**Product**
A three-axis linear module gantry: a servo-driven bench plotter that draws with a ball pen and carries its own drives.

**Who needs it and why**
Technical colleges and trade-fair stands. Learners should see industrial motion hardware at work, program it, and take home the drawing.

**Volume, price and making**
- 200 a year, to order.
- A premium product: cost matters less than accuracy and a sound look.
- We have a general machine shop and an electrical assembly bench. Regular suppliers cast, mould, extrude, cut sheet, coat, and sell motion and control goods.

**Performance**
- Draws over at least 200 x 170 mm of an A4 sheet held flat.
- Lifts the pen at least 40 mm off the sheet.
- At least 200 mm/s in the plane, 80 mm/s up and down.
- Carries a 1 kg tool.
- Returns to a point within 0.05 mm.
- Pen force 1 to 2.5 N.

**Size and mass**
- Bench space 850 wide x 700 deep x 450 mm high, leads and moving parts included.
- At most 35 kg, for two people to carry.

**Must fit**
- A4 paper; ISO 12757 G2 refills.
- 230 V single phase through an IEC C14 inlet, at most 450 W.
- USB type B for programs.

**Use and safety**
- Indoors, dry, with some paper dust. Four hours a day, 200 days a year, for five years.
- A 12 mm finger must not reach turning drive parts or live mains.
- One stop within the operator's reach takes power off the motors; nothing restarts by itself.
- The tool must not drop when power fails.

---

**What the pen asks, and what the machine can do to itself**

Drawing needs very little force. I estimate 9.2 kg moving along the depth of the bench (Y), 3.8 kg across it (X) and 1.3 kg up and down (Z), each with the 1 kg tool. Reaching 250 mm/s in 0.1 s is 2.5 m/s², so Y needs 9.2 x 2.5 = 23 N and X 10 N, plus friction. Z needs 13 N to hold its weight. The harder load case is a servo pushing against an end stop, so I size the structure for peak thrust.

**A bridge over a fixed sheet**

I weigh three layouts. With a moving table, the sheet rides on a module about 70 mm high. The Z motor's top is 351 mm above the drawing plate, so the machine would stand 117 + 351 = 468 mm high, over the 450 limit. A single arm from one side puts the pen up to 361 mm from its rail. On a rail 15 mm wide, any looseness is then multiplied 24 times at the pen. A bridge on two Y modules, 482 mm apart, has neither fault and leaves the sheet still and open.

I drive only the right Y module; the left one guides. At 2.5 m/s², with the head at the far left, the racking moment is 3.8 x 2.5 x 0.361 + 5.4 x 2.5 x 0.241 = 6.7 N m. If the right carriage took it all, its blocks, 51.5 mm apart, would each see 130 N. That does not justify a fourth motor, drive and screw.

**Screws, motors and stops**

Belts would be cheaper, but they stretch, and 0.05 mm is asked. I take rolled ball screws: 12 x 5 on Y and X, 8 x 2 on Z. At 3000 rpm they give 250, 250 and 100 mm/s. The X screw is 410 mm long between its bearings; with a 10 mm root, fixed at one end and supported at the other, it whirls at about 11,000 rpm.

Thrust is 2π x torque x 0.9 / lead:

- Y, 0.64 N m: 720 N rated, 2160 N peak.
- X, 0.32 N m: 360 N rated, 1080 N peak.
- Z, 0.16 N m: 450 N rated, 1350 N peak.

That is far more than a pen needs, and the stops pay for it. I estimate 430 N/mm for a pair of the large polyurethane stops, so Y's peak squeezes them 5 mm of the 11 available. On Y and X they sit at screw height and add no pitching moment. On Z there is only room 14.5 mm below the screw axis, which gives 1350 x 0.0145 = 20 N m on the single long guide block, against a catalogue static rating of 36. The left Y module has no stops, because stops that took the thrust there would rack the bridge.

The stops do nothing for a hand caught by the bridge or the head, which could get up to 2160 N. A clear screen must close off the moving parts, with a switch that drops the motor relays when it is opened; it has to fit into the 5 kg and the bench space that are left. Its frame, its hinge and the place of its switch have still to be worked out. Until then the guarding of hands is missed: the model that follows has neither this screen nor the mains cover called for below, and it cannot be released without both.

The motors stand in line with their screws. Folding them back on belts would shorten the machine, but the bench space allows the straight layout and the coupling stays visible under a clear window. A ball screw can run backwards, so Z has a spring-applied brake.

**One kind of module, three sizes**

Each module is a channel with one profile rail on its floor, a lid and, where it is driven, a screw above the rail. The carriage's wings come out through slots between walls and lid, and a saddle bridges the lid. The slots are 8 mm high on all three axes, so a 12 mm finger stays out. Fine dust does not. The guide blocks have wipers, but the ball nuts are drawn without; nuts with wipers must be ordered and tried in paper dust.

Bodies and lids are extruded in 6063. Y uses 143 m of body section a year and X 83 m; Z uses only 32 m, so its die pays back slowly. X and Z share one lid section. I mill what matters: undersides, ends and rail seats. Carriages, saddles, end plates, bearing blocks and coupling housings are milled from 6061, which needs no tooling at 200 machines a year. Chain trays, brackets and sensor flags are laser-cut stainless sheet.

Alignment comes from assembly. End plates and bearing blocks can shift 0.3 mm each way on their screws. On the driven modules the fitter runs the carriage up to each, lets the nut centre it, then tightens. Doweled joints have one reamed hole and one slot, so hole spacing need not be exact.

The X body overlaps each Y saddle by 17 mm, so the 8 mm adapters under it never span a gap alone. The bridge is doweled at its right end; the left end is tightened last and takes up the difference in gauge.

**A pen that forgives height**

Z cannot hold a force by position alone, so the refill floats 6 mm against a spring. With 0.4 mm wire, 5.1 mm mean diameter and 16 working coils, the rate is 79,000 x 0.4⁴ / (8 x 5.1³ x 16) = 0.12 N/mm. Preloaded 10 mm, it writes with 1.2 N at first touch and 1.9 N fully pushed in. A stock pen's own cap cannot end the float, so a turned aluminium cap with a long 4 mm pin takes its place. The ball meets the plate at Z −24 and the stops are met at −30, just as the float is used up. A drive that kept pushing would still crush the pen, even at the 450 N that its torque limit allows, so the controller must be set to end the move at the low limit sensor, which trips at −27.

**The deck as datum and cabinet**

The deck is 700 x 600 x 7 mm aluminium plate, faced on both sides, as both Y rails and the drawing plate take their height from it. A rim of 32 x 10 flat bar stiffens it and makes a shallow base, closed by a 1 mm earthed sheet. Drives, controller, breaker and 24 V supply stand behind the drawing area. The relay board and most of the mains cords are inside the base.

Seven cables pass through the Y chain, outboard of the right module; four go on through the X chain behind the bridge. They are tied at both ends of each chain and have plugs beyond them, so a motor comes off without rewiring. The stop button drops two relays in series that feed the drives' power stages. They hold themselves, and only the start button pulls them in again.

**Assembly and service**

Deck and rim go together first, then the Y modules, the bridge and its X module. Z is built aside and set on as a unit. Chains, electrical units, drawing plate and pen follow; cables are laid and the base is shut last. Taking off the bottom sheet opens the relay board and wiring.

**Against the brief**

- Drawing area: size met. Travel is 240 x 190; at least 176 mm of the depth falls on the sheet wherever it lies on the plate. Flatness is to be tested, as the clip holds only the sheet's right edge.
- Pen lift: met, 48 mm.
- Speed: met, 250 and 100 mm/s.
- Tool of 1 kg: met for thrust. A rigid tool driven into the plate could put 1350 N x 0.121 m = 163 N m on the X rail and 1350 N x 0.034 m = 46 N m on the Z block, over its 36, so the Z drive's torque limit is set to the rated 0.16 N m for every tool. A steady push of 450 N then gives 54 and 15 N m; the two X blocks are rated at about 45 each in roll. A mount for such a tool isn't in the model yet and has to be drawn, to fit the pen clamp's four M3 threads. A blow at full speed adds the rotor's momentum and is to be tested.
- Return within 0.05 mm: to be tested.
- Pen force: met by calculation, 1.2 to 1.9 N.
- Space: width and height met without the screen, at about 750 x 608 x 398 mm with stop button, the machine's own leads and full travel. Depth is to be tested, as the mains plug behind and the USB plug in front share the 92 mm left.
- Mass: about 30 kg by a tally of the pieces. That is under 35 without the screen, and the first machine must be weighed.
- Refill, inlet and USB: met, with a 6.4 mm bore for the 6 mm G2 refill, a C14 inlet and a type B socket. Paper: met. Pushed home in its clip, an A4 sheet reaches 155 mm to the left of the machine's middle. A plate that ended with its tabs, at 148 mm, would leave 7 mm hanging over, so it runs to 158 mm.
- Power: to be tested. The motors total 350 W and the 24 V loads about 20 W; 450 W leaves 80 W for losses. Small servos can lose more at full load; the Y drive's torque limit must then come down, as drawing needs little of its 720 N.
- Five years, 4000 hours: to be tested.
- Fingers: met at the screws, missed at the live mains, as short single cores run to terminals on the open deck. A fixed insulating cover that opens only with a tool must go over these cores and terminals; its shape has still to be worked out, as it has to clear the bridge, let the cables through and leave the drives their cooling air.
- Stop and restart: to be tested; the relay circuit is laid out for both.
- Tool held without power: met by the brake. The 13 N weight turns the screw with only 13 x 0.002 / 2π = 0.004 N m, and a brake for this size of motor holds about its rated 0.16.
- Price: not costed.

Other weak spots remain. Counterbores leave walls of only 0.5 mm in the X and Z flanges, and under 1 mm in the Y flanges and the X and Z saddles; these flanges and saddles have to be widened before release. The paper clip's sprung bail still needs its hinge worked out.

design.py (build123d, millimetres) builds the pieces and their assembly, and ends with product, the parts list, where each made piece names the folder of its shop programs. Its other words: bodies: what moves as one, the first standing still; joins: how the copies of a body hold; joints: a tree, each at 0 in the pose drawn; stops: copies that meet at the end of a range; loops: pins that close a linkage; couples: gears, screws, belts and cables; followers: pushed along until they touch; springs: their two ends; cables: drawn only; order: each copy with the way it comes from, and how far; show: about six seconds of the product at work; yearly: how many are made in a year; spec: the ratings, loads, sizes and flows of such a product; drives: what moves each axis; tools: tool points with their payload. Part 1 of 4:

FILE: design.py
"""Three-axis linear module gantry: a servo-driven bench plotter on a deck with its own drives."""
import math
from collections import defaultdict
from dataclasses import dataclass
from functools import cache

from build123d import *


UP, DOWN, RIGHT, LEFT, REAR, FRONT = (0, 0, 1), (0, 0, -1), (1, 0, 0), (-1, 0, 0), (0, 1, 0), (0, -1, 0)
BOTH = (-1, 1)
ON = (Align.CENTER, Align.CENTER, Align.MIN)
UNDER = (Align.CENTER, Align.CENTER, Align.MAX)
LEAD_IN = 0.5  # chamfer on bores, spigots and shaft ends

# Metric screws by their size: pitch, clearance hole, counterbore, cap head, its key, button head, its height, its key
PITCH = {2.5: 0.45, 3: 0.5, 4: 0.7, 5: 0.8}
CLEARANCE = {2.5: 2.9, 3: 3.4, 4: 4.5, 5: 5.5}
COUNTERBORE = {2.5: 5, 3: 6, 4: 7.5, 5: 8.8}
WIDE_BORE = {2.5: 5.3, 3: 6.5}  # the counterbores of carriages and saddles, after DIN 974
CAP_HEAD = {2.5: (4.5, 2), 3: (5.5, 2.5), 4: (7, 3), 5: (8.5, 4)}
BUTTON_HEAD = {2.5: (4.7, 1.4, 1.5), 3: (5.7, 1.65, 2), 4: (7.6, 2.2, 2.5)}
SUNK_HEAD = 6.72  # ISO 10642 M3
NUT_3 = (3, 5.5, 2.4, 4)  # ISO 10511 M3, with nylon insert: thread, flats, hexagon's height, height
DRILL_POINT = 140
SLOT_PLAY, SLOT_TRAVEL = 0.02, 0.3  # the first dowel of a pair stands in a slot: its play across, and each way along


@dataclass(frozen=True)
class Holes:
    """Like holes that enter at points and go in along way. kind: tapped, reamed, slot or plain."""
    kind: str
    d: float
    way: tuple
    points: tuple
    depth: float
    through: bool = True
    bore: float = 0  # counterbore
    sink: float = 0  # its depth
    along: tuple = ()  # the way in which a slot is longer

    @property
    def core(self):
        """The drill that goes first."""
        return {"tapped": round(self.d - PITCH.get(self.d, 0), 2), "reamed": self.d - 0.2, "slot": round(self.d - 0.2, 1), "plain": self.d}[self.kind]

    @property
    def drilled(self):
        """How deep the drill's full diameter goes."""
        return self.depth if self.through or self.kind == "plain" else self.depth + (2 * PITCH[self.d] if self.kind == "tapped" else 0.8)


def tapped(size, way, points, depth, through=False):
    return Holes("tapped", size, way, tuple(points), depth, through)


def reamed(d, way, points, depth, through=False):
    return Holes("reamed", d, way, tuple(points), depth, through)


def dowel_pair(name, way, points, depth, through=False):
    """A slot at the first point and a reamed hole at the second: the hole places the piece, and the slot, which points at it, sets its angle."""
    first, second = points
    along = tuple((Vector(second) - Vector(first)).normalized())
    return {name: reamed(DOWEL, way, [second], depth, through), f"{name} slot": Holes("slot", DOWEL + SLOT_PLAY, way, (first,), depth, through, along=along)}


def clearance(size, way, points, depth, sink=0, wide=False):
    bores = COUNTERBORE | WIDE_BORE if wide else COUNTERBORE
    return Holes("plain", CLEARANCE[size], way, tuple(points), depth, True, bores[size] if sink else 0, sink)


def drill(tables):
    """Takes the holes of these tables out of the part that is being built."""
    for h in tables:
        if h.kind == "slot":
            with BuildSketch(*[Plane(p, x_dir=h.along, z_dir=h.way) for p in h.points], mode=Mode.PRIVATE) as slot:
                SlotCenterToCenter(2 * SLOT_TRAVEL, h.d)
            extrude(slot.sketch, h.depth, dir=h.way, mode=Mode.SUBTRACT)
        with Locations(*[Plane(p, z_dir=-Vector(h.way)) for p in h.points]):
            if h.kind != "slot":
                Cylinder(h.d / 2, h.depth, align=UNDER, mode=Mode.SUBTRACT)
            if h.sink:
                Cylinder(h.bore / 2, h.sink, align=UNDER, mode=Mode.SUBTRACT)
            if not h.through:
                Cylinder(h.core / 2, h.drilled, align=UNDER, mode=Mode.SUBTRACT)
                with Locations((0, 0, -h.drilled)):
                    Cone(0, h.core / 2, h.core / 2 / math.tan(math.radians(DRILL_POINT / 2)), align=UNDER, mode=Mode.SUBTRACT)


def block(x, y, z, mode=Mode.ADD):
    """A box between two x, two y and two z."""
    with Locations((sum(x) / 2, sum(y) / 2, sum(z) / 2)):
        Box(abs(x[1] - x[0]), abs(y[1] - y[0]), abs(z[1] - z[0]), mode=mode)


def across(width):
    return -width / 2, width / 2


def mirrored(half):
    """A whole outline from the corners of its right half."""
    return [*half, *[(-c[0], *c[1:]) for c in reversed(half)]]


def outline(corners):
    """A face through corners (a, b), or (a, b, radius) where they are rounded."""
    with BuildSketch(mode=Mode.PRIVATE) as face:
        Polygon(*[c[:2] for c in corners], align=None)
        for a, b, radius in [c for c in corners if len(c) == 3]:
            fillet(face.vertices().sort_by_distance((a, b, 0))[0], radius)
    return face.sketch if face.faces()[0].normal_at().Z > 0 else Sketch([-face.faces()[0]])


# ---------------------------------------------------------------- Base
DECK_W, DECK_D, DECK_T = 700, 600, 7  # faced on both sides: it is the datum of both Y rails and of the drawing plate
RIM_T, RIM_H = 10, 32
FLOOR_GAP = 4  # the feet stand this far below the rim
DECK = FLOOR_GAP + RIM_H + DECK_T  # top of the deck
RIM_MID = FLOOR_GAP + RIM_H / 2
RIM_SCREWS_X = (-345, -172.5, 0, 172.5, 345)
RIM_SCREWS_Y = (15, 300, 585)
RIM_SINK = 4.5
FOOT_D, FOOT_SEAT, TREAD, FEET = 30, 10, 2, [(s * 221, y) for s in BOTH for y in (80, 520)]
HANDLE_X, HANDLE_Y = 344, (91, 509)
HANDLE_PITCH, HANDLE_W, HANDLE_H, HANDLE_LEG, HANDLE_GRIP, HANDLE_SEAT = 120, 11, 36, 14, 9, 23.5
USB_X, USB_Z, USB_W, USB_H, USB_EAR = 328, 21, 12, 11, 14  # window for a USB type B socket; its height is from the bar's lower edge
INLET_X, INLET_W, INLET_H, INLET_SCREWS, BOOT_L = 120, 27.5, 20, 40, 21  # cut-out for an IEC C14 inlet, and its boot
BUTTONS_Y, BUTTON_HOLE, BUTTON_ROOM, BUTTON_PANEL = {"stop": 50, "start": 105}, 16.2, 28, 3  # 16 mm buttons at the operator's left hand
BOTTOM_T, BOTTOM_IN, BOTTOM_SCREWS_X, BOTTOM_SCREWS_Y = 1, 0.5, (-300, -150, 0, 150, 300), (150, 300, 450)  # the earthed plate that shuts the base
STANDOFFS, STANDOFF_STUD, STANDOFF_FLATS = [(s * 110, DECK_D / 2) for s in BOTH], 4, 5.5  # they carry its middle
CORNER_R = 1.6
SMALL_WAY, LARGE_WAY = 16, 25  # cable holes
HANGER_W, HANGER_H, HANGER_T = 46, 27, 1.5  # inside the clips that carry the cables under the deck
HANGERS = [(314, 365, 90), (130, 394, 0), (-25, 394, 0), (180, 464, 0), (50, 355, 90), (-40, 530, 0), (-295, 290, 90), (-150, 145, 0), (120, 145, 0)]  # place and turn
CORD_D, GRIP_AT, GRIP_OUT = 6, 10.6, 34  # mains cords; their grips hold them so far below the deck, and from the board's sockets
INLET_GRIP = (155, 522)
BARB, BARB_L = 0.4, 2  # of their bushes, under the deck
WAYS = {"Y motor": (303, 523, SMALL_WAY), "Y chain": (316, 433, LARGE_WAY), "drives": (-156, 415, LARGE_WAY), "Y drive": (-96, 418, SMALL_WAY),
        "controller": (-305, 470, LARGE_WAY), "strips": (13, 490, LARGE_WAY),
        "Y feed": (-134, 513, SMALL_WAY), "X feed": (-192, 525, SMALL_WAY), "Z feed": (-192, 548, SMALL_WAY),
        "mains": (208, 560, SMALL_WAY), "breaker": (96, 560, SMALL_WAY)}

# Drawing plate: an A4 clipboard
PLATE_X, PLATE_D, PLATE_T, PLATE_R = (-158, 174), 228, 4, 3  # a sheet that is pushed home in the clip reaches to -155
PANEL_X, PANEL_Y = (-60, 71), (76, 130)  # the field that is engraved in its middle
TAB_L, TAB_W, TAB_T, TAB_R, TABS = 20, 10, 2.5, 2.5, [(s * 138, y) for s in BOTH for y in (6, 199)]
TAB_PLAY, TAB_SINK = 0.2, 2.6  # the tabs lie in pockets, so that paper lies flat over them
CLIP_X, CLIP_Y, CLIP_L, CLIP_W, CLIP_H, CLIP_PITCH = 154, 110, 100, 24, 6, 76

# Electrical units
DRIVE_W, DRIVE_L, DRIVE_H, DRIVE_Y, DRIVES_X = 40, 150, 133, 430, {"Z": -241, "X": -183, "Y": -125}  # left faces
DRIVE_FEET = ((6, -4.5), (34, 154.5))
DRIVE_BASE, DRIVE_FINS, DRIVE_CASE, DRIVE_WALL = 4, 42, 107, 1.5
SIGNAL_AT, ENCODER_AT, POWER_AT = (28, 62), (28, 20), (8, 72)  # sockets in a drive's face
CONTROL_X, CONTROL_Y, CONTROL_W, CONTROL_L, CONTROL_H = -288, 435, 42, 135, 115
CONTROL_FEET, CONTROL_SOCKETS, CONTROL_POWER = ((10, -5), (32, 140)), ((25, 46), (25, 96)), (8, 16)
STRIPS_X, STRIP_Y, STRIP_W, STRIP_L, STRIP_H, POLES, POLE_PITCH, STRIP_SCREWS = {"loads": -24, "supply": 50}, 505, 24, 118, 20, 10, 10, 110
STRIP_SEAT, POLE_X, POLE_Z = 5, 6.5, 10
HAT_X, HAT_Y, HAT_W, HAT_H, HAT_T, HAT_CROWN, HAT_SCREWS = 153, (447, 589), 35, 7.5, 1, 27, (480, 550)  # top-hat rail EN 60715
SUPPLY_Y, SUPPLY_L, BREAKER_L, END_CLAMP_L = 462, 70, 36, 10
BREAKER_Y = SUPPLY_Y + SUPPLY_L + END_CLAMP_L
SUPPLY_WELLS, BREAKER_WELLS = 39, 30  # their terminals' screws, from the middle of the rail
SUPPLY_POLES, BREAKER_POLES, ENTRY_Z, ENTRY_DEEP = (50, 58), (9, 27), 24, 5  # where the wires go into their sides
BOARD_AT, BOARD_W, BOARD_L, BOARD_T, BOARD_GAP, BOARD_HOLES = (241, 275), 100, 150, 1.6, 5, (90, 140)  # relay board
BOARD_PLUGS = {"mains in": (7, 65, REAR), "supply": (27, 65, REAR), "Z feed": (40, 40, RIGHT), "X feed": (40, 5, RIGHT), "Y feed": (40, -30, RIGHT),
               "X limits": (-42, 50, LEFT), "brake": (-42, 33, LEFT), "Z limits": (-42, 16, LEFT), "Y limits": (-42, -4, LEFT),
               "24 V": (36, -67, FRONT), "controller": (12.5, -67, FRONT), "start": (-14, -67, FRONT), "stop": (-32, -67, FRONT)}  # coded sockets: place and side
EARTH_UNDER, EARTH_ON, EARTH_BOTTOM = (115, 495), (102, 504), (0, 575)  # earth screws under the deck and beside the supply; the bottom plate's stud
STUD, NUT_4 = (4, 10), (4, 7, 3.2)  # self-clinching stud; ISO 4032 M4: thread, flats, height
LUG_T, WASHER_T = 0.8, 0.5


# ---------------------------------------------------------------- Linear modules
# A module lies along its own x with the motor at +x; y is across it, z rises from its underside.
@dataclass(frozen=True)
class Guide:
    """Miniature profile rail and its block."""
    width: float
    high: float
    waist: float
    pitch: float
    top: float  # of the block, above the rail's underside
    gap: float
    block_w: float
    block_l: float
    steel_l: float
    holes: tuple  # along, across
    deep: float


@dataclass(frozen=True)
class Spindle:
    """Rolled ball screw with its flanged nut and the bearings of its fixed end."""
    d: float
    lead: float
    nut_d: float
    nut_l: float
    flange_d: float
    flange_t: float
    flats: float
    circle: float
    journal: float
    fine: float  # pitch of the lock nut's thread
    lock: tuple  # the lock nut's flats and height
    end: float  # diameter under the coupling
    bearing: tuple  # outside, width
    spacer_d: float
    bolts: tuple  # of the nut's flange: size, length, angle from its long axis
    spare: bool  # two more holes on that axis
    channel: float  # width of the carriage's way for the screw


@dataclass(frozen=True)
class Servo:
    """Face of a servo motor, and the coupling housing that takes it."""
    frame: float
    pilot: float
    circle: float
    shaft: float
    shaft_l: float
    flange_t: float
    body_l: float
    cap_l: float
    coupling: float
    plate: tuple  # the housing's flange: wide, high, thick
    neck: tuple  # the housing's neck: wide, high
    pocket: float
    throat: float
    ties: float  # the long screws, from the middle
    window: float  # the window's screws, from the middle
    screw_l: float


@dataclass(frozen=True)
class Flag:
    """Its blade keeps a limit sensor covered all the way to the stop."""
    blade: float
    head: float
    screws: float
    at: float = 0  # from the saddle's middle


@dataclass(frozen=True)
class Stop:
    """The two polyurethane stops at each end of a driven module, and the pad of the bearing block that they sit on."""
    name: str
    d: float
    long: float
    at: tuple  # across, and above the screw's axis
    pad: tuple  # right half of its outline, from the screw's axis
    wall: float  # on the carriage, to meet them at the far end


@dataclass(frozen=True)
class Module:
    length: float  # of the body
    half: tuple  # right half of the body's section
    inside: float  # between the walls
    seat: float  # rail seat
    flange: float
    groove: float  # sensor groove, from the middle
    axis: float
    height: float
    lid: tuple  # wide, skirt, wall, corner
    lid_screws: float
    lid_lines: float
    plate_t: float
    pad: float
    foot: float
    ends: tuple  # end screws: size, y, z
    base: tuple  # base screws: size, length, sink, places
    pins: tuple  # two dowels in the floor, in a slot and a reamed hole, square the module to what carries it
    guide: Guide
    rail_l: float
    rail_screw: float
    blocks: tuple
    core: tuple  # the carriage between the walls: long, wide
    nut_at: float  # the face that the nut's flange lies on
    boss: float
    saddle: tuple  # long, wide
    saddle_screws: tuple  # size, length, sink, y, places
    wing_pin: float  # the two dowels between carriage and saddle, from the middle
    flag: Flag
    stop: Stop
    spindle: Spindle
    servo: Servo
    travel: tuple  # of the carriage's middle
    now: float


RAIL_15 = Guide(15, 10, 12.6, 40, 16, 4, 32, 42.1, 26.7, (20, 25), 4)
RAIL_12 = Guide(12, 8, 10, 25, 13, 3, 27, 45.4, 32.4, (20, 20), 3.5)  # long block MGN12H, which carries Z's pitching moment alone
SCREW_12 = Spindle(12, 5, 24, 31, 40, 10, 30, 32, 8, 1, (14, 6.5), 6, (22, 7), 11.5, (4, 16, 45), True, 15)  # nut SFS1205, flange to DIN 69051; on 708 bearings
SCREW_8 = Spindle(8, 2, 14, 16, 27, 4, 18, 21, 6, 0.75, (10, 6), 5, (17, 6), 9, (3, 8, 30), False, 16)  # nut SFK0802; on 706 bearings
# A pair of the large stops gives 430 N/mm and has 11 mm before the nut's screws touch: Y's peak thrust takes 5. The small ones give 165 N/mm and have 13: Z's takes 8.
LARGE_STOP = Stop("Stop", 14, 15, (14, 0), ((11, -19.5), (21, -4), (21, 4), (13, 14)), 6)
SMALL_STOP = Stop("Z stop", 10, 20, (9, -14.5), ((12, -20), (15, -15), (15, 11.5)), 0)
SERVO_60 = Servo(60, 50, 70, 11, 30, 8, 58, 16, 25, (60, 60, 14), (52, 36), 31, 28, 19.5, 21, 16)
SERVO_40 = Servo(40, 30, 46, 8, 25, 7, 70, 23, 20, (46, 40, 9), (46, 31), 26, 24, 18.8, 16.5, 12)
Y_FLAG, X_FLAG, Z_FLAG = Flag(14, 14, 8, 17), Flag(66, 66, 44), Flag(10, 14, 8)  # those of Y and X
TORQUE, RPM, EFFICIENCY = {"Y": 0.64, "X": 0.32, "Z": 0.16}, 3000, 0.9  # rated, N m; the motors can give three times as much for a moment, but Z's drive is limited to the rated torque
MOTOR_TURN = {"Y": 180, "X": 0, "Z": -90}  # which way the leads leave

Y = Module(
    length=358, inside=62, seat=7, flange=14, groove=43.5, axis=42, height=62, lid=(80, 25, 2, 4), lid_screws=27.5, lid_lines=27.5, plate_t=10, pad=9, foot=25,
    half=((48, 0), (48, 14), (45, 14), (45, 11.5), (42, 11.5), (42, 14), (38, 14), (38, 29), (31, 29), (31, 22), (33, 20), (33, 14), (28, 11), (28, 4), (15, 4), (12, 8.5)),
    ends=((4, 42.5, 6.5), (4, 32, 6.5), (3, 34.5, 25.5)), base=(4, 16, 5.5, tuple(range(-156, 145, 50))), pins=((-131, 21), (119, 21)),
    guide=RAIL_15, rail_l=350, rail_screw=12, blocks=(-31, 20.5), core=(106, 45), nut_at=44, boss=10, saddle=(106, 100), saddle_screws=(4, 35, 4.5, 45, (-27, 27)),
    wing_pin=45, flag=Y_FLAG, stop=LARGE_STOP, spindle=SCREW_12, servo=SERVO_60, travel=(-99, 91), now=-9)
X = Module(
    length=416, inside=36, seat=5, flange=13, groove=27.5, axis=36.5, height=54, lid=(47, 17, 1.5, 3), lid_screws=17.5, lid_lines=8.5, plate_t=10, pad=9, foot=23,
    half=((31, 0), (31, 13), (29, 13), (29, 10.5), (26, 10.5), (26, 13), (24, 13), (24, 22), (22, 24), (22, 29), (19.5, 29), (18, 26), (18, 6.5)),
    ends=((3, 26.5, 5.5), (3, 21, 18)), base=(3, 14, 4.5, (-178, -128, -78, 78, 128, 178)), pins=((95, 13), (190, 13)),
    guide=RAIL_15, rail_l=400, rail_screw=10, blocks=(-22.5, 20.5), core=(88, 35), nut_at=44, boss=10, saddle=(74, 68), saddle_screws=(4, 25, 6.5, 29.5, (-16, 16)),
    wing_pin=29.5, flag=X_FLAG, stop=LARGE_STOP, spindle=SCREW_12, servo=SERVO_40, travel=(-120, 120), now=116)
Z = Module(
    length=160, inside=32, seat=5, flange=13, groove=23.5, axis=33, height=53, lid=X.lid, lid_screws=X.lid_screws, lid_lines=X.lid_lines, plate_t=15, pad=4, foot=18,
    half=((27, 0), (27, 13), (25, 13), (25, 10.5), (22, 10.5), (22, 13), (20, 13), (20, 16), (19, 17), (19, 28), (16, 28), (16, 15.5), (14, 15.5), (14, 6.5)),
    ends=((3, 22.5, 5), (3, 17, 12)), base=(3, 14, 4.5, (-50, 0, 50)), pins=((-60, 10), (15, 10)),
    guide=RAIL_12, rail_l=150, rail_screw=8, blocks=(0,), core=(60, 31), nut_at=30, boss=8, saddle=(60, 60), saddle_screws=(2.5, 25, 6.5, 26.5, (-12.5, 25)),
    wing_pin=27, flag=Z_FLAG, stop=SMALL_STOP, spindle=SCREW_8, servo=SERVO_40, travel=(-26, 24), now=-13)

SHOULDER = 1.5  # beside a rail and beside a guide block
SEAT_PLAY = 0.5  # rails and blocks are pushed against the shoulder at +y and tightened; the other stands this far off
RAIL_SINK = 4.5
GROOVE_DEEP = 2.5
LID_LINE, SADDLE_LINES = (0.6, 0.3), 15  # the two fine lines along a lid: wide, deep; their place on the Z saddle
LID_PLAY = 0.2
WING_T, WING_R, WING_GAP, ROOF, SADDLE_GAP = 6, 6.2, 1, 8, 0.5
BOSS_WALL, BLOCK_SCREW_L = 3, 8  # the wall over the nut, and the guide blocks' screws
PAD_R, FOOT_R = 3, 3.2
STEP = 2  # the bearings lie so far behind the block's face
SHIM_T, SHIM_W = 0.2, 3  # DIN 988, chosen at assembly so that the spigot grips the outer rings
SPIGOT_L = STEP - SHIM_T
SPIGOT_PLAY = 0.03
RING_STEP = 3.5  # a shoulder's bore is this much under the bearing's outside
FLOAT = (6, 17, 6)  # 606 at the far end of every screw
FLOAT_ROOM, FLOAT_END, CLIP_GROOVE = (13, 9), 8, (5, 0.75)
DOWEL, DOWEL_L = 3, 10
STOP_STEM, STOP_TIGHT, STOP_DEEP = 4, 0.4, 5
END_SCREW_L, END_SEAT, END_THREAD = 12, 5, 8
END_PLAY = 0.3  # end plates and bearing blocks shift so far each way on their screws, so that the nut can centre them
HOUSING_L, HOUSING_WALL, POCKET_L, POCKET_R, PILOT_DEEP = 50, 4, 31.5, 4.2, 3.5
TIES_Z, TIE_L, TIE_SINK, TIE_THREAD = (-9, 3), 45, 11, 7  # the housing's long screws
SPACER_L, SPACER_EDGE = 5.5, 0.2
HUB_AT, HUB_L, SPIDER_L, JAW = 10.5, 9, 8, 50  # coupling: its start beyond the bearing block, and a jaw's angle
WINDOW_T, WINDOW_EDGE = 1.5, 3.5
FLANGE_HOLES = (3, 2, 25)  # two spot holes on top of the large housing's flange: diameter, deep, from the middle
MOUNT_AT, MOUNT_T, MOUNT_H, MOUNT_SLOT = (35, -3), 2, 7, 4  # the screwed tie mount on the X housing: place, base, high, and where its tie passes
PATCH_AT, PATCH_W, PATCH_H, PATCH_SLOT = 39, 19, 4, 1.5  # the adhesive one on the Z housing
SENSOR_EARS, SENSOR_OUT, SENSOR_H, FORK_L, EAR_T = 17, 7, 13, 9, 2
FLAG_T, FLAG_RISE, BLADE_L = 1, 5, 21

# Where the modules stand
Y_SIDE, Y_FRONT = 241, 35
Y_MID = Y_FRONT + Y.plate_t + Y.length / 2
BEAM_Y = Y_MID + Y.now
ADAPTER_T, TONGUE_END, ADAPTER_SCREWS = 8, 72, (-46, 0, 46)
SADDLE_PINS, Z_PLATE_PINS = 15, (8, -45)  # dowels on top of a saddle, each way from its middle; behind the Z plate
BEAM_Z = DECK + Y.height + ROOF + ADAPTER_T
ANGLE_D, ANGLE_H, ANGLE_T, ANGLE_FRONT, ANGLE_SCREWS = 80, 65, 8, -47, (32, 28)  # Z bracket; its front face from the X axis
BUNDLE_AT = (22, 63.5)  # where the head's plugs are tied down on it
Z_PLATE_T, Z_PLATE_H, Z_PLATE_SCREWS = 7, 103, ((32, -5), (32, -59))  # heights from the bracket's top
BACK_D, BACK_H, BACK_SCREWS = 25, 40, (14, 19)
ANGLE_TOP = BEAM_Z + X.height + ROOF + ANGLE_T
Z_BACK, Z_MID = BEAM_Y + ANGLE_FRONT - Z_PLATE_T, DECK + 117
PEN_D, PEN_L, PEN_GRIP, PEN_CAP, PEN_TIP = 11, 153, 54, 8, -89  # its tip, from the middle of the Z saddle
PEN_BORE, PEN_SOCKET, PEN_SPIGOT, PEN_TIGHT = 6.4, 8.5, 8, 0.04  # the grip sits in the barrel's socket, and the cap in its bore
REFILL_D, REFILL_L, POINT_D, POINT_L = 6, 98, 2.5, 23  # ISO 12757 type G2
# A spring behind the refill sets the writing force: 1.2 N at first touch, 1.9 N after 6 mm. The ball meets the bare plate at Z -24;
# the low sensor trips at -27 and the stops are met at -30, both within the refill's float.
PEN_FLOAT, PEN_NOSE, PEN_DIP = 6, 6.5, 1.5  # the point stands so far out of the grip, and is pushed in so far to draw
SPRING_WIRE, SPRING_D, SPRING_COILS, SPRING_FREE = 0.4, 5.5, 16, 49
SPRING_L = PEN_L - PEN_CAP - PEN_SPIGOT - REFILL_L
Z_TOUCH = DECK + PLATE_T - PEN_TIP - Z_MID
# The clamp lies flat on the saddle, and its screws bear on steel sleeves. A sponge pad presses barrels of 10 to 11 into its groove, an 11 with some 30 N.
CLAMP_X, CLAMP_T, CLAMP_SCREWS, CLAMP_Y, PEN_GAP = (-30, 3), 15, (-25, -2), 26, 0.5
SLEEVE_D, SLEEVE_L = 4.5, 12
PEN_PAD, PEN_PAD_SINK, PEN_PAD_PLAY = (30, 10, 6), 3.5, 0.5
TOOL_HOLES, TOOL_X, TOOL_Y = 6, (0.5, 15.5), 10  # the four plain holes in the Z saddle

# Cable chains: inside 15 x 30
LINK, LINK_W, LINK_H, CHEEK, LINK_PIN, LINK_PLAY, BAR_T = 20, 38, 20, 2, 5, 0.2, 2
BAR_W = {-1: 13.5, 1: 11.5}  # cross bars outside and inside the bend
LINK_TURN = (-3, 38)
BEND = 105  # length of chain in the half turn
END_L, END_HOLES, END_RISE = 30, (23, 16), 1  # end links: long; their holes along and apart
TOOTH_W, TOOTH_L, TOOTH_T, TOOTH_PITCH, TOOTH_Z = 4, 5, 1.2, 12, 8.8  # the end links' teeth for cable ties; their backs, from the chain's middle
BUNDLES = {"Y": 5.3, "X": 2.5}  # how far the cables reach past the chain's middle
CHAIN_OUT = 25  # from a saddle's cheek to the chain's middle; the tray's wall keeps the Y chain off the sensors
SHEET, BRACKET_T = 1, 2  # trays and brackets; the inner radius of a bend is the sheet's thickness
TRAY_W, TRAY_H, Y_TRAY, X_TRAY, X_TRAY_SCREWS = 44, 10, (45, 418), (-219, 245), (213, 260)
BRACKET_X, BRACKET_OUT, BRACKET_DROP, BRACKET_HOLES, BRACKET_SCREW_Z = (-12, 32), 43, 20, (-6, 10), 54  # from the chain's last pin


@dataclass(frozen=True)
class Chain:
    start: float  # first pin, along the axis
    lower: float  # length of the lower run
    links: int


Y_CHAIN, X_CHAIN = Chain(390, 232.5, 21), Chain(160, 182.5, 22)
Y_CHAIN_X, X_CHAIN_Y = Y_SIDE + Y.saddle[1] / 2 + CHAIN_OUT, BEAM_Y + X.saddle[1] / 2 + CHAIN_OUT
Y_TRAY_SCREW = Y_CHAIN.start - 8 * LINK  # between two cross bars of the lower run

# Bought units
MOTOR_ENDS, MOTOR_GAP, BRAKE_L = 10, 0.3, 20  # end shields, air gap, brake
MOTOR_PLUGS = ((14, 40), (44, 62))  # the Y motor's power and encoder plugs, along its side
TIE_AT, TIE_W, TIE_T = 14, 3.6, 1.2  # the cable tie round the Z motor
MOTOR_D, ENCODER_D, SIGNAL_D, IO_D, USB_D, BUTTON_D, LEAD_D, WIRE_D = 5, 4.5, 5, 7, 6, 4.5, 3, 2  # cables
LAYER, CORE_AT = 2.8, 1.1  # the two layers in the Y chain, from its middle; the cores of a cord, from its middle
SIGNAL_TIE, CONTROL_TIES = (-243, 497, 276), (-297, 432, (172, 124))  # cable ties on the three signal cables, and on the controller's two
MOTOR_LEAD, ENCODER_LEAD, SMALL_LEAD, SENSOR_LEAD = (30, 13, 13), (30, 15, 15), (24, 9, 7), (18, 7, 5)  # mated pairs of lead plugs: long, wide, high
LATCH_H = 2
ROUND_PLUG = (10, 56)  # a mated pair of M8 plugs
SIGNAL_PLUG, ENCODER_PLUG, POWER_PLUG, SMALL_PLUG = (18, 52, 34), (12, 19, 24), (10, 74, 17), (15, 38, 24)  # wide, long, high
NECK, CLAMP_PITCH = 1.35, 6.5  # a hood with its neck is so many times as high; the wire clamps of a terminal plug
TONGUE, TONGUE_IN, TONGUE_TIGHT = 5, 3, 0.04  # a plug goes so deep into its socket, which is so much smaller all round, and grips
CONTROL_PLUG = (10, 20, 12)
TERMINAL_L, FORK_Z = 18, 2
SUPPLY_STEPS = ((45, 38), (33, 38), (33, 52), (22, 52), (22, 62), (20, 64))
BREAKER_STEPS = ((37, 32), (22, 32), (22, 43))
END_CLAMP_TOP = 24
STOP_TRAVEL, STOP_BEHIND = 4, 34  # the stop button's stroke and depth
START_TRAVEL, START_BEHIND, START_HEAD, START_CAP, START_NUT = 2.5, 33, (18, 2), 12, (18, 3)  # the start button's, with its head, cap and nut


def headings(chain, moved=0):
    """Each link's slope from the fixed end on, with the carriage moved so far toward that end."""
    return [180 * min(max(((i + 0.5) * LINK - chain.lower + moved / 2) / BEND, 0), 1) for i in range(chain.links)]


def turns(chain, moved=0):
    slopes = headings(chain, moved)
    return [b - a for a, b in zip([0, *slopes], slopes)]


def pins(chain, moved=0):
    """The chain's pins: how far from the first, and how high above it."""
    out = [(0, 0)]
    for a in map(math.radians, headings(chain, moved)):
        out.append((out[-1][0] + LINK * math.cos(a), out[-1][1] + LINK * math.sin(a)))
    return out


CHAIN_RISE = pins(Y_CHAIN)[-1][1]
BRACKET_TOP = SHEET + CHAIN_RISE - END_RISE  # above a module's underside
Y_LAST_PIN = Y_CHAIN.start - pins(Y_CHAIN)[-1][0] - BEAM_Y  # from the saddle's middle
X_LAST_PIN = X_CHAIN.start - pins(X_CHAIN)[-1][0] - X.now


def foot_w(m):
    return 2 * m.half[0][0]


def block_top(m):
    return m.seat + m.guide.top


def guide_seat(width):
    """The two shoulders beside a rail or a block."""
    return -width / 2 - SEAT_PLAY, width / 2


def wing_top(m):
    return m.height - m.lid[1] - WING_GAP


def plate_top(m):
    return m.height - m.lid[2]


def boss_top(m):
    return m.axis + m.spindle.nut_d / 2 + BOSS_WALL


def channel(m):
    """Width and floor of the channel in which the screw lies."""
    return m.spindle.channel, m.axis - m.spindle.channel / 2 + 0.5


def nut_seat_l(s):
    return s.nut_l - s.flange_t + 1


def rail_screws(m):
    count = int((m.rail_l - 12) // m.guide.pitch) + 1
    return [(i - (count - 1) / 2) * m.guide.pitch for i in range(count)]


def block_screws(m):
    along, wide = m.guide.holes
    return [(x + a * along / 2, b * wide / 2) for x in m.blocks for a in BOTH for b in BOTH]


def nut_screws(s):
    angle = math.radians(s.bolts[2])
    return [(a * s.circle / 2 * math.cos(angle), b * s.circle / 2 * math.sin(angle)) for a in BOTH for b in BOTH]


def motor_screws(s):
    return [(a * s.circle / math.sqrt(8), b * s.circle / math.sqrt(8)) for a in BOTH for b in BOTH]


def sensors(m):
    """The two limit sensors, one millimetre past the ends of the travel."""
    return tuple(end + m.flag.at + s * (m.flag.blade / 2 + 1) for end, s in zip(m.travel, BOTH))


def base_screws(m):
    return [(x, s * m.groove) for x in m.base[3] for s in BOTH]


def fixed_shoulder(m):
    """Where the screw's shoulder meets the first bearing, from the body's end."""
    return m.plate_t - STEP - 2 * m.spindle.bearing[1]


# ---------------------------------------------------------------- Made pieces: base
def rim_screws():
    return [(x, y) for x in RIM_SCREWS_X for y in (RIM_T / 2, DECK_D - RIM_T / 2)] + [(s * RIM_SCREWS_X[-1], y) for s in BOTH for y in RIM_SCREWS_Y]


def bottom_screws():
    return [(x, y) for x in BOTTOM_SCREWS_X for y in (RIM_T / 2, DECK_D - RIM_T / 2)] + [(s * (DECK_W - RIM_T) / 2, y) for s in BOTH for y in BOTTOM_SCREWS_Y] + STANDOFFS


def board_screws():
    return [(BOARD_AT[0] + a * BOARD_HOLES[0] / 2, BOARD_AT[1] + b * BOARD_HOLES[1] / 2) for a in BOTH for b in BOTH]


def clip_screws():
    return [(CLIP_X, CLIP_Y + s * CLIP_PITCH / 2) for s in BOTH]


def y_tray_screws():
    return [(Y_CHAIN_X, Y_TRAY_SCREW), *[(Y_CHAIN_X + s * END_HOLES[1] / 2, Y_CHAIN.start + END_HOLES[0]) for s in BOTH]]


def deck_holes():
    def top(points):
        return [(x, y, DECK_T) for x, y in points]

    modules = [(s * Y_SIDE - y, Y_MID + x) for s in BOTH for x, y in base_screws(Y)]
    units = [(x0 + x, DRIVE_Y + y) for x0 in DRIVES_X.values() for x, y in DRIVE_FEET] + [(CONTROL_X + x, CONTROL_Y + y) for x, y in CONTROL_FEET]
    strips = [(x, STRIP_Y + s * STRIP_SCREWS / 2) for x in STRIPS_X.values() for s in BOTH]
    handles = [(s * HANDLE_X, y + e * HANDLE_PITCH / 2) for s in BOTH for y in HANDLE_Y for e in BOTH]
    return {"rim": clearance(4, DOWN, top(rim_screws()), DECK_T, RIM_SINK),
            "M3": tapped(3, DOWN, top([*TABS, *clip_screws(), *y_tray_screws(), *strips, *board_screws()]), DECK_T, True),
            "M4": tapped(4, DOWN, top([*modules, *units, *[(HAT_X, y) for y in HAT_SCREWS], EARTH_UNDER, EARTH_ON]), DECK_T, True),
            "M5": tapped(5, DOWN, top([*handles, *FEET]), DECK_T, True),
            "dowels": reamed(DOWEL, DOWN, top([(s * Y_SIDE - y, Y_MID + x) for s in BOTH for x, y in Y.pins]), DOWEL_L / 2),
            "standoffs": tapped(3, UP, [(x, y, 0) for x, y in STANDOFFS], STANDOFF_STUD + 0.8)}


@cache
def make_deck():
    with BuildPart() as deck:
        block(across(DECK_W), (0, DECK_D), (0, DECK_T))
        for x, y, d in WAYS.values():
            with Locations((x, y, DECK_T)):
                Hole(d / 2)
        drill(deck_holes().values())
    return deck.part


def bar_holes(deck, bottom):
    return {"deck": tapped(4, DOWN, [(x, 0, RIM_H) for x in deck], 11), "bottom": tapped(3, UP, [(x, 0, 0) for x in bottom], 6.5)}


def front_bar_holes():
    return {**bar_holes(RIM_SCREWS_X, BOTTOM_SCREWS_X), "socket": tapped(3, FRONT, [(USB_X - USB_EAR, RIM_T / 2, USB_Z)], 6)}


def rear_bar_holes():
    return {**bar_holes(RIM_SCREWS_X, BOTTOM_SCREWS_X), "inlet": tapped(3, REAR, [(INLET_X + s * INLET_SCREWS / 2, -RIM_T / 2, RIM_H / 2) for s in BOTH], RIM_T, True)}


def side_bar_holes():
    return bar_holes(*[[y - DECK_D / 2 for y in row] for row in (RIM_SCREWS_Y, BOTTOM_SCREWS_Y)])


def button_seats():
    return [(y - DECK_D / 2, -RIM_T / 2, RIM_H / 2) for y in BUTTONS_Y.values()]


@cache
def make_front_bar():
    with BuildPart() as bar:
        block(across(DECK_W), across(RIM_T), (0, RIM_H))
        with BuildSketch(Plane.XZ):
            with Locations((USB_X, USB_Z)):
                RectangleRounded(USB_W, USB_H, CORNER_R)
        extrude(amount=RIM_T, both=True, mode=Mode.SUBTRACT)
        drill(front_bar_holes().values())
    return bar.part


@cache
def make_rear_bar():
    with BuildPart() as bar:
        block(across(DECK_W), across(RIM_T), (0, RIM_H))
        with BuildSketch(Plane.XZ):
            with Locations((INLET_X, RIM_H / 2)):
                RectangleRounded(INLET_W, INLET_H, CORNER_R)
        extrude(amount=RIM_T, both=True, mode=Mode.SUBTRACT)
        drill(rear_bar_holes().values())
    return bar.part


@cache
def make_side_bar():
    with BuildPart() as bar:
        block(across(DECK_D - 2 * RIM_T), across(RIM_T), (0, RIM_H))
        drill(side_bar_holes().values())
    return bar.part


@cache
def make_button_bar():
    """The left side bar."""
    with BuildPart() as bar:
        add(make_side_bar())
        with Locations(*[Plane(at, z_dir=FRONT) for at in button_seats()]):
            CounterBoreHole(BUTTON_HOLE / 2, BUTTON_ROOM / 2, RIM_T - BUTTON_PANEL)
    return bar.part


def bottom_corners():
    return mirrored([(DECK_W / 2 - BOTTOM_IN, BOTTOM_IN, 1), (DECK_W / 2 - BOTTOM_IN, DECK_D - BOTTOM_IN, 1)])


def bottom_holes():
    return {"screws": clearance(3, UP, [(x, y, 0) for x, y in bottom_screws()], BOTTOM_T),
            "feet": Holes("plain", FOOT_D - 2, UP, tuple((x, y, 0) for x, y in FEET), BOTTOM_T),
            "stud": Holes("plain", STUD[0], UP, ((*EARTH_BOTTOM, 0),), BOTTOM_T)}


@cache
def make_bottom_plate():
    with BuildPart() as plate:
        extrude(outline(bottom_corners()), BOTTOM_T)
        drill(bottom_holes().values())
    return plate.part


def tab_pockets():
    """Each between two x and two y; where a tab lies at the plate's edge, its pocket runs out there."""
    long, wide = TAB_L / 2 + TAB_PLAY, TAB_W / 2 + TAB_PLAY
    return [((x - long - TAB_W * (x - long < PLATE_X[0]), x + long), (y - wide - TAB_W * (y < TAB_W), y + wide)) for x, y in TABS]


def plate_corners():
    return [(PLATE_X[0], 0, PLATE_R), (PLATE_X[1], 0, PLATE_R), (PLATE_X[1], PLATE_D, PLATE_R), (PLATE_X[0], PLATE_D, PLATE_R)]


@cache
def make_drawing_plate():
    with BuildPart() as plate:
        extrude(outline(plate_corners()), PLATE_T)
        with BuildSketch():  # engraved from below, so that the pen runs on a smooth face
            with Locations((sum(PANEL_X) / 2, sum(PANEL_Y) / 2)):
                Rectangle(PANEL_X[1] - PANEL_X[0] + 0.2, PANEL_Y[1] - PANEL_Y[0] + 0.2)
                Rectangle(PANEL_X[1] - PANEL_X[0] - 0.2, PANEL_Y[1] - PANEL_Y[0] - 0.2, mode=Mode.SUBTRACT)
        extrude(amount=0.3, mode=Mode.SUBTRACT)
        with BuildSketch(Plane.XY.offset(PLATE_T)):
            for x, y in tab_pockets():
                with Locations((sum(x) / 2, sum(y) / 2)):
                    RectangleRounded(x[1] - x[0], y[1] - y[0], TAB_R + TAB_PLAY)
        extrude(amount=-TAB_SINK, mode=Mode.SUBTRACT)
        drill([clearance(3, DOWN, [(x, y, PLATE_T) for x, y in [*TABS, *clip_screws()]], PLATE_T)])
    return plate.part


def tab_corners():
    return mirrored([(TAB_L / 2, -TAB_W / 2, TAB_R), (TAB_L / 2, TAB_W / 2, TAB_R)])


@cache
def make_plate_tab():
    with BuildPart() as tab:
        extrude(outline(tab_corners()), TAB_T)
        with Locations((0, 0, TAB_T)):
            CounterSinkHole(CLEARANCE[3] / 2, SUNK_HEAD / 2, counter_sink_angle=90)
    return tab.part


# ---------------------------------------------------------------- Made pieces: modules
def body_holes(m):
    size, _, sink, _ = m.base
    floor = min(z for _, z in m.half[1:])
    holes = {"base": clearance(size, DOWN, [(x, y, m.flange) for x, y in base_screws(m)], m.flange, sink),
             "rail": tapped(3, DOWN, [(x, 0, m.seat) for x in rail_screws(m)], m.seat, True),
             "sensors": tapped(2.5, DOWN, [(x + s * SENSOR_EARS / 2, -m.groove, m.flange - GROOVE_DEEP) for x in sensors(m) for s in BOTH], 6.5)}
    for end, way in ((-1, RIGHT), (1, LEFT)):
        for size in sorted({e[0] for e in m.ends}):
            holes["end", end, size] = tapped(size, way, [(end * m.length / 2, s * y, z) for k, y, z in m.ends if k == size for s in BOTH], END_THREAD)
    return {**holes, **dowel_pair("pins", UP, [(x, y, 0) for x, y in m.pins], floor, True)}


def module_body(m):
    with BuildPart() as body:
        extrude(Plane.YZ * outline(mirrored(m.half)), m.length / 2, both=True)
        block(across(m.length), guide_seat(m.guide.width), (m.seat, m.seat + SHOULDER), Mode.SUBTRACT)
        drill(body_holes(m).values())
    return body.part


def lid_section(m):
    wide, skirt, wall, corner = m.lid
    line = m.lid_lines
    return mirrored([(line - LID_LINE[0] / 2, 0), (line, -LID_LINE[1]), (line + LID_LINE[0] / 2, 0), (wide / 2, 0, corner), (wide / 2, -skirt),
                     (wide / 2 - wall, -skirt), (wide / 2 - wall, -wall, corner - wall)])


def lid_holes(m):
    return {"ends": clearance(3, DOWN, [(a * (m.length + m.plate_t) / 2, b * m.lid_screws, 0) for a in BOTH for b in BOTH], m.lid[2])}


def module_lid(m):
    with BuildPart() as lid:
        extrude(Plane.YZ * outline(lid_section(m)), m.length / 2 + m.plate_t, both=True)
        drill(lid_holes(m).values())
    return lid.part


def plate_section(m):
    """Outline of end plate and bearing block: a foot as wide as the body, and a head that the lid sits on."""
    wide, _, wall, corner = m.lid
    head = wide / 2 - wall - LID_PLAY
    return mirrored([(foot_w(m) / 2, END_PLAY), (foot_w(m) / 2, m.foot, 1), (head, m.foot, FOOT_R), (head, plate_top(m), corner - wall)])


def pad_section(m):
    return mirrored([(y, m.axis + z, PAD_R) for y, z in m.stop.pad])


def plate_holes(m, inner=0):
    """An end plate has its inner face at x = 0 and its outer face toward +x; inner is where its stops sit."""
    holes = {("end", size): Holes("plain", size + 2 * END_PLAY, LEFT, tuple((m.plate_t, s * y, z) for k, y, z in m.ends if k == size for s in BOTH), m.plate_t,
                                  True, CAP_HEAD[size][0] + 2 * END_PLAY, m.plate_t - END_SEAT) for size in sorted({e[0] for e in m.ends})}
    return {**holes, "stop": Holes("plain", STOP_STEM, RIGHT, tuple((inner, s * m.stop.at[0], m.axis + m.stop.at[1]) for s in BOTH), STOP_DEEP, False),
            "lid": tapped(3, DOWN, [(m.plate_t / 2, s * m.lid_screws, plate_top(m)) for s in BOTH], 5.5)}


def bore(at, way, d, depth):
    """A flat-bottomed bore with its lead-in."""
    with Locations(Plane(at, z_dir=-Vector(way))):
        Cylinder(d / 2, depth, align=UNDER, mode=Mode.SUBTRACT)
        Cone(d / 2, d / 2 + LEAD_IN, LEAD_IN, align=UNDER, mode=Mode.SUBTRACT)


def end_plate(m):
    with BuildPart() as plate:
        extrude(Plane.YZ * outline(plate_section(m)), m.plate_t)
        bore((0, 0, m.axis), RIGHT, FLOAT[1], FLOAT[2] + 0.5)
        bore((0, 0, m.axis), RIGHT, *FLOAT_ROOM)
        drill(plate_holes(m).values())
    return plate.part


def ties(s):
    return [(side * s.ties, z) for side in BOTH for z in TIES_Z]


def bearing_block_holes(m):
    return {**plate_holes(m, -m.pad), "housing": tapped(3, LEFT, [(m.plate_t, y, m.axis + z) for y, z in ties(m.servo)], TIE_THREAD)}


def bearing_block(m):
    outside = m.spindle.bearing[0]
    with BuildPart() as plate:
        extrude(Plane.YZ * outline(plate_section(m)), m.plate_t)
        extrude(Plane.YZ * outline(pad_section(m)), -m.pad)
        bore((m.plate_t, 0, m.axis), LEFT, outside, m.plate_t - fixed_shoulder(m))
        bore((m.plate_t, 0, m.axis), LEFT, outside - RING_STEP, m.plate_t + m.pad)
        drill(bearing_block_holes(m).values())
    return plate.part


def rectangle(wide, high, *corner):
    return mirrored([(wide / 2, -high / 2, *corner), (wide / 2, high / 2, *corner)])


def pocket_corners(s):
    return [(HOUSING_WALL + POCKET_L / 2 + x, y, r) for x, y, r in rectangle(POCKET_L, s.pocket, POCKET_R)]


def pocket_floor(s):
    return -s.coupling / 2 - 2.5


def throat_deep():
    return HOUSING_L - HOUSING_WALL - POCKET_L + POCKET_R


def window_l(s):
    return HOUSING_L - s.plate[2] - 1


def housing_holes(m):
    """The housing lies along x on the screw's axis, and starts at the bearing block's face."""
    s = m.servo
    mount = {"mount": tapped(3, REAR, [(MOUNT_AT[0], -s.neck[0] / 2, MOUNT_AT[1])], 5.5)} if m is X else {}
    d, deep, out = FLANGE_HOLES
    spots = {"spots": Holes("plain", d, DOWN, tuple((HOUSING_L - s.plate[2] / 2, side * out, s.plate[1] / 2) for side in BOTH), deep, False)} if m is Y else {}
    return {**mount, **spots, "ties": clearance(3, LEFT, [(HOUSING_L, y, z) for y, z in ties(s)], HOUSING_L, TIE_SINK),
            "motor": tapped(4, LEFT, [(HOUSING_L, y, z) for y, z in motor_screws(s)], s.plate[2] if s is SERVO_60 else 6.5, s is SERVO_60),
            "window": tapped(2.5, DOWN, [(window_l(s) / 2, side * s.window, s.neck[1] / 2) for side in BOTH], 5.5)}


def coupling_housing(m):
    s, outside = m.servo, m.spindle.bearing[0]
    with BuildPart() as housing:
        extrude(Plane.YZ * outline(rectangle(*s.neck, 1)), HOUSING_L)
        extrude(Plane.YZ.offset(HOUSING_L) * outline(rectangle(*s.plate[:2], 1)), -s.plate[2])
        with BuildSketch(Plane.YZ):  # the spigot centres the housing and clamps the bearings' outer rings
            Circle((outside - SPIGOT_PLAY) / 2)
        extrude(amount=-SPIGOT_L)
        chamfer(housing.faces().sort_by(Axis.X)[0].edges(), LEAD_IN / 2)
        with BuildSketch(Plane.YZ):
            Circle((outside - RING_STEP) / 2)
        extrude(amount=HOUSING_WALL + 1, both=True, mode=Mode.SUBTRACT)
        bore((HOUSING_L, 0, 0), LEFT, s.pilot, PILOT_DEEP)
        bore((HOUSING_L, 0, 0), LEFT, s.throat, throat_deep())
        extrude(Plane.XY.offset(pocket_floor(s)) * outline(pocket_corners(s)), s.neck[1] / 2 - pocket_floor(s), mode=Mode.SUBTRACT)
        drill(housing_holes(m).values())
    return housing.part


def window_corners(s):
    return rectangle(window_l(s) - 1, 2 * (s.window + WINDOW_EDGE), 1)


def window(s):
    with BuildPart() as pane:
        extrude(outline(window_corners(s)), WINDOW_T)
        drill([clearance(2.5, DOWN, [(0, side * s.window, WINDOW_T) for side in BOTH], WINDOW_T)])
    return pane.part


def wing_pins(m):
    return [(0, s * m.wing_pin, wing_top(m)) for s in BOTH]


def carriage_holes(m):
    size, _, _, y, places = m.saddle_screws
    top = wing_top(m)
    return {"blocks": clearance(3, DOWN, [(a, b, top) for a, b in block_screws(m)], top - block_top(m), top - block_top(m) + m.guide.deep - 0.5 - BLOCK_SCREW_L, wide=True),
            "saddle": tapped(size, DOWN, [(x, s * y, top) for x in places for s in BOTH], WING_T, True),
            "dowels": reamed(DOWEL, DOWN, wing_pins(m), WING_T, True),
            "nut": tapped(m.spindle.bolts[0], LEFT, [(m.nut_at, b, m.axis + c) for b, c in nut_screws(m.spindle)], m.boss - 2.5)}


def boss_w(m):
    return m.spindle.flange_d


def carriage_corners(m):
    """The wings are as long as the saddle; a longer core stands out at both ends."""
    long, wide, (wing, span) = m.core[0], boss_w(m), m.saddle
    if long == wing:
        return rectangle(wing, span)
    half = [(wing / 2, span / 2), (wing / 2, wide / 2, WING_R), (long / 2, wide / 2)]
    return mirrored([*half, *[(c[0], -c[1], *c[2:]) for c in reversed(half)]])


def flange_room(m):
    """Half the width and the floor of the recess that takes the nut's flange in a long carriage."""
    return m.spindle.flange_d / 2 + 0.5, m.axis - m.spindle.flats / 2 - 0.5


def carriage(m):
    top, end, back = wing_top(m), m.core[0] / 2, m.nut_at - m.boss
    wide, floor = channel(m)
    with BuildPart() as part:
        block(across(m.core[0]), across(m.core[1]), (block_top(m) - SHOULDER, top))
        extrude(Plane.XY.offset(top) * outline(carriage_corners(m)), -WING_T)
        block((back, m.nut_at), across(boss_w(m)), (top, boss_top(m)))
        if m.stop.wall:
            block((-end, m.stop.wall - end), across(boss_w(m)), (top, boss_top(m)))
        if m.nut_at < end:
            half, low = flange_room(m)
            extrude(Plane.YZ.offset(m.nut_at) * outline(mirrored([(half, low, POCKET_R), (half, top)])), end - m.nut_at, mode=Mode.SUBTRACT)
        block(across(m.core[0]), guide_seat(m.guide.block_w), (block_top(m) - SHOULDER, block_top(m)), Mode.SUBTRACT)
        extrude(Plane.XY.offset(floor) * outline([(-end - 1, -wide / 2), (back, -wide / 2, POCKET_R), (back, wide / 2, POCKET_R), (-end - 1, wide / 2)]), boss_top(m) - floor, mode=Mode.SUBTRACT)
        bore((m.nut_at, 0, m.axis), LEFT, m.spindle.nut_d, nut_seat_l(m.spindle))
        drill(carriage_holes(m).values())
    return part.part


def saddle_section(m):
    gap, roof = m.lid[0] / 2 + SADDLE_GAP, m.height + ROOF
    return mirrored([(gap, m.height + SADDLE_GAP, m.lid[3]), (gap, wing_top(m)), (m.saddle[1] / 2, wing_top(m)), (m.saddle[1] / 2, roof)])

def saddle_holes(m):
    size, _, sink, y, places = m.saddle_screws
    roof, side, cheek = m.height + ROOF, m.saddle[1] / 2, (m.saddle[1] - m.lid[0]) / 2 - SADDLE_GAP
    holes = {"carriage": clearance(size, DOWN, [(x, s * y, roof) for x in places for s in BOTH], roof - wing_top(m), sink, wide=True),
             "flag": tapped(2.5, REAR, [(m.flag.at + s * m.flag.screws / 2, -side, wing_top(m) + FLAG_RISE) for s in BOTH], cheek, True)}
    holes.update(dowel_pair("wings", UP, wing_pins(m), DOWEL_L / 2 + 0.5))
    if m is not Z:
        holes["dowels"] = reamed(DOWEL, DOWN, [(s * SADDLE_PINS, s * SADDLE_PINS, roof) for s in BOTH], DOWEL_L / 2)
    if m is Y:
        holes["adapter"] = tapped(4, DOWN, [(x, s * y, roof) for x in ADAPTER_SCREWS for s in BOTH], 9.5)
        holes["chain"] = tapped(3, REAR, [(Y_LAST_PIN + x, -side, BRACKET_SCREW_Z) for x in BRACKET_HOLES], 6)
    if m is X:
        holes["bracket"] = tapped(4, DOWN, [(a * ANGLE_SCREWS[0], b * ANGLE_SCREWS[1], roof) for a in BOTH for b in BOTH], 9.5)
        holes["chain"] = tapped(3, FRONT, [(X_LAST_PIN + x, side, BRACKET_SCREW_Z) for x in BRACKET_HOLES], 6)
    if m is Z:
        holes["clamp"] = tapped(3, DOWN, [(x, s * CLAMP_Y, roof) for x in CLAMP_SCREWS for s in BOTH], 7)
        holes["tool"] = Holes("plain", TOOL_HOLES, DOWN, tuple((x, s * TOOL_Y, roof) for x in TOOL_X for s in BOTH), ROOF - SADDLE_GAP)
    return holes


def saddle(m):
    with BuildPart() as part:
        extrude(Plane.YZ * outline(saddle_section(m)), m.saddle[0] / 2, both=True)
        drill(saddle_holes(m).values())
    return part.part


def spacer(s):
    with BuildPart() as ring:
        Cylinder(s.spacer_d / 2, SPACER_L, align=ON)
        Cylinder((s.journal + 0.1) / 2, SPACER_L, align=ON, mode=Mode.SUBTRACT)
        chamfer(ring.edges().filter_by(GeomType.CIRCLE).sort_by(SortBy.RADIUS)[-2:], SPACER_EDGE)
    return ring.part


@cache
def make_y_body():
    return module_body(Y)


@cache
def make_x_body():
    return module_body(X)


@cache
def make_z_body():
    return module_body(Z)


@cache
def make_y_lid():
    return module_lid(Y)


@cache
def make_x_lid():
    return module_lid(X)


@cache
def make_z_lid():
    return module_lid(Z)


@cache
def make_y_end_plate():
    return end_plate(Y)


@cache
def make_x_end_plate():
    return end_plate(X)


@cache
def make_z_end_plate():
    return end_plate(Z)


@cache
def make_y_bearing_block():
    return bearing_block(Y)


@cache
def make_x_bearing_block():
    return bearing_block(X)


@cache
def make_z_bearing_block():
    return bearing_block(Z)


@cache
def make_y_housing():
    return coupling_housing(Y)


@cache
def make_x_housing():
    return coupling_housing(X)


@cache
def make_z_housing():
    return coupling_housing(Z)


@cache
def make_y_carriage():
    return carriage(Y)


@cache
def make_x_carriage():
    return carriage(X)


@cache
def make_z_carriage():
    return carriage(Z)


@cache
def make_y_saddle():
    return saddle(Y)


@cache
def make_x_saddle():
    return saddle(X)


@cache
def make_z_saddle():
    roof, (wide, deep) = Z.height + ROOF, LID_LINE
    with BuildPart() as part:
        add(saddle(Z))
        with BuildSketch(Plane.XY.offset(roof)):  # pocket for the pen's pad
            with Locations((sum(CLAMP_X) / 2, 0)):
                RectangleRounded(PEN_PAD[0] + 2 * PEN_PAD_PLAY, PEN_PAD[1] + 2 * PEN_PAD_PLAY, CORNER_R)
        extrude(amount=-PEN_PAD_SINK, mode=Mode.SUBTRACT)
        for y in across(2 * SADDLE_LINES):
            extrude(Plane.YZ * outline([(y - wide / 2, roof), (y, roof - deep), (y + wide / 2, roof)]), Z.saddle[0] / 2, both=True, mode=Mode.SUBTRACT)
    return part.part


@cache
def make_large_window():
    return window(SERVO_60)


@cache
def make_small_window():
    return window(SERVO_40)


@cache
def make_spacer_8():
    return spacer(SCREW_12)


@cache
def make_spacer_6():
    return spacer(SCREW_8)


def flag_corners(f):
    """The flag hangs from its two screws, which lie on the x axis."""
    shoulder = [(f.blade / 2, -FLAG_RISE, 0.5), (f.head / 2, -FLAG_RISE, 1)] if f.head > f.blade else []
    return mirrored([(f.blade / 2, -BLADE_L, 1), *shoulder, (f.head / 2, FLAG_RISE - 1, 1)])


def sensor_flag(f):
    with BuildPart() as flag:
        extrude(outline(flag_corners(f)), FLAG_T)
        drill([clearance(2.5, DOWN, [(s * f.screws / 2, 0, FLAG_T) for s in BOTH], FLAG_T)])
    return flag.part


@cache
def make_y_flag():
    return sensor_flag(Y_FLAG)


@cache
def make_x_flag():
    return sensor_flag(X_FLAG)


@cache
def make_z_flag():
    return sensor_flag(Z_FLAG)


# ---------------------------------------------------------------- Made pieces: between the axes
def adapter_corners():
    """The adapter's origin is over the middle of a Y saddle; its tongue points to -x, under the X module."""
    long, wide = Y.saddle
    half = [(wide / 2, long / 2, 1), (-wide / 2, long / 2, 1), (-wide / 2, foot_w(X) / 2, 5.5), (TONGUE_END - Y_SIDE, foot_w(X) / 2, 1)]
    return [*half, *[(x, -y, r) for x, y, r in reversed(half)]]


def adapter_holes():
    y = Y.saddle_screws[3]
    return {"saddle": clearance(4, DOWN, [(s * y, x, ADAPTER_T) for s in BOTH for x in ADAPTER_SCREWS], ADAPTER_T, 4.5),
            "beam": tapped(3, DOWN, [(x - Y_SIDE, b, ADAPTER_T) for x, b in base_screws(X) if x > 0], ADAPTER_T, True),
            "tray": tapped(3, DOWN, [(X_TRAY_SCREWS[0] - Y_SIDE, s * (X_TRAY_SCREWS[1] - BEAM_Y), ADAPTER_T) for s in BOTH], ADAPTER_T, True),
            **dowel_pair("saddle dowels", DOWN, [(s * SADDLE_PINS, -s * SADDLE_PINS, ADAPTER_T) for s in BOTH], ADAPTER_T, True),
            "dowels": reamed(DOWEL, DOWN, [(s * SADDLE_PINS, s * SADDLE_PINS, ADAPTER_T) for s in BOTH] + [(x - Y_SIDE, b, ADAPTER_T) for x, b in X.pins], ADAPTER_T, True)}


@cache
def make_beam_adapter():
    with BuildPart() as adapter:
        extrude(outline(adapter_corners()), ADAPTER_T)
        drill(adapter_holes().values())
    return adapter.part


def z_plate_screws():
    return [(s * x, z) for x, z in Z_PLATE_SCREWS for s in BOTH]


def z_plate_pins():
    return [(s * Z_PLATE_PINS[0], 0, Z_PLATE_PINS[1]) for s in BOTH]


def z_bracket_holes():
    """Bracket, plate and back block have z = 0 at the bracket's top; the bracket has y = 0 at its front face."""
    points = [(x, 0, z) for x, z in z_plate_screws()]
    return {"saddle": clearance(4, DOWN, [(a * ANGLE_SCREWS[0], b * ANGLE_SCREWS[1] - ANGLE_FRONT, 0) for a in BOTH for b in BOTH], ANGLE_T, 4.5),
            "mount": tapped(3, DOWN, [(*BUNDLE_AT, 0)], ANGLE_T, True),
            "back": tapped(4, DOWN, [(s * BACK_SCREWS[0], BACK_SCREWS[1] - Z_PLATE_T, 0) for s in BOTH], ANGLE_T, True),
            **dowel_pair("saddle dowels", DOWN, [(-s * SADDLE_PINS, -s * SADDLE_PINS - ANGLE_FRONT, 0) for s in BOTH], ANGLE_T, True),
            "plate dowels": reamed(DOWEL, REAR, z_plate_pins(), ANGLE_T, True),
            "upper": tapped(4, REAR, points[:2], 8.5), "lower": tapped(4, REAR, points[2:], ANGLE_T, True)}


@cache
def make_z_bracket():
    """Its seats on the saddle, for the Z plate and for the back block are milled square to each other."""
    with BuildPart() as bracket:
        block(across(X.saddle[0]), (0, ANGLE_D), (-ANGLE_T, 0))
        block(across(X.saddle[0]), (0, ANGLE_T), (-ANGLE_H, 0))
        drill(z_bracket_holes().values())
    return bracket.part


def z_module_screws():
    return [(y, Z_MID + x - ANGLE_TOP) for x, y in base_screws(Z)]


def z_plate_corners():
    return mirrored([(foot_w(Z) / 2, -Z_PLATE_H, 1), (foot_w(Z) / 2, -ANGLE_H, 5.5), (X.saddle[0] / 2, -ANGLE_H, 1), (X.saddle[0] / 2, 0)])


def z_plate_holes():
    return {"bracket": clearance(4, REAR, [(x, 0, z) for x, z in z_plate_screws()], Z_PLATE_T, 4.2),
            **dowel_pair("bracket dowels", REAR, z_plate_pins(), Z_PLATE_T, True),
            "dowels": reamed(DOWEL, REAR, [(-y, 0, Z_MID + x - ANGLE_TOP) for x, y in Z.pins], Z_PLATE_T, True),
            "module": tapped(3, REAR, [(x, 0, z) for x, z in z_module_screws() if z < 0], Z_PLATE_T, True)}


@cache
def make_z_plate():
    with BuildPart() as plate:
        extrude(Plane.XZ * outline(z_plate_corners()), -Z_PLATE_T)
        drill(z_plate_holes().values())
    return plate.part


def back_block_holes():
    return {"bracket": clearance(4, DOWN, [(s * BACK_SCREWS[0], BACK_SCREWS[1], BACK_H) for s in BOTH], BACK_H, 7),
            "module": tapped(3, REAR, [(x, 0, z) for x, z in z_module_screws() if z > 0], 7)}
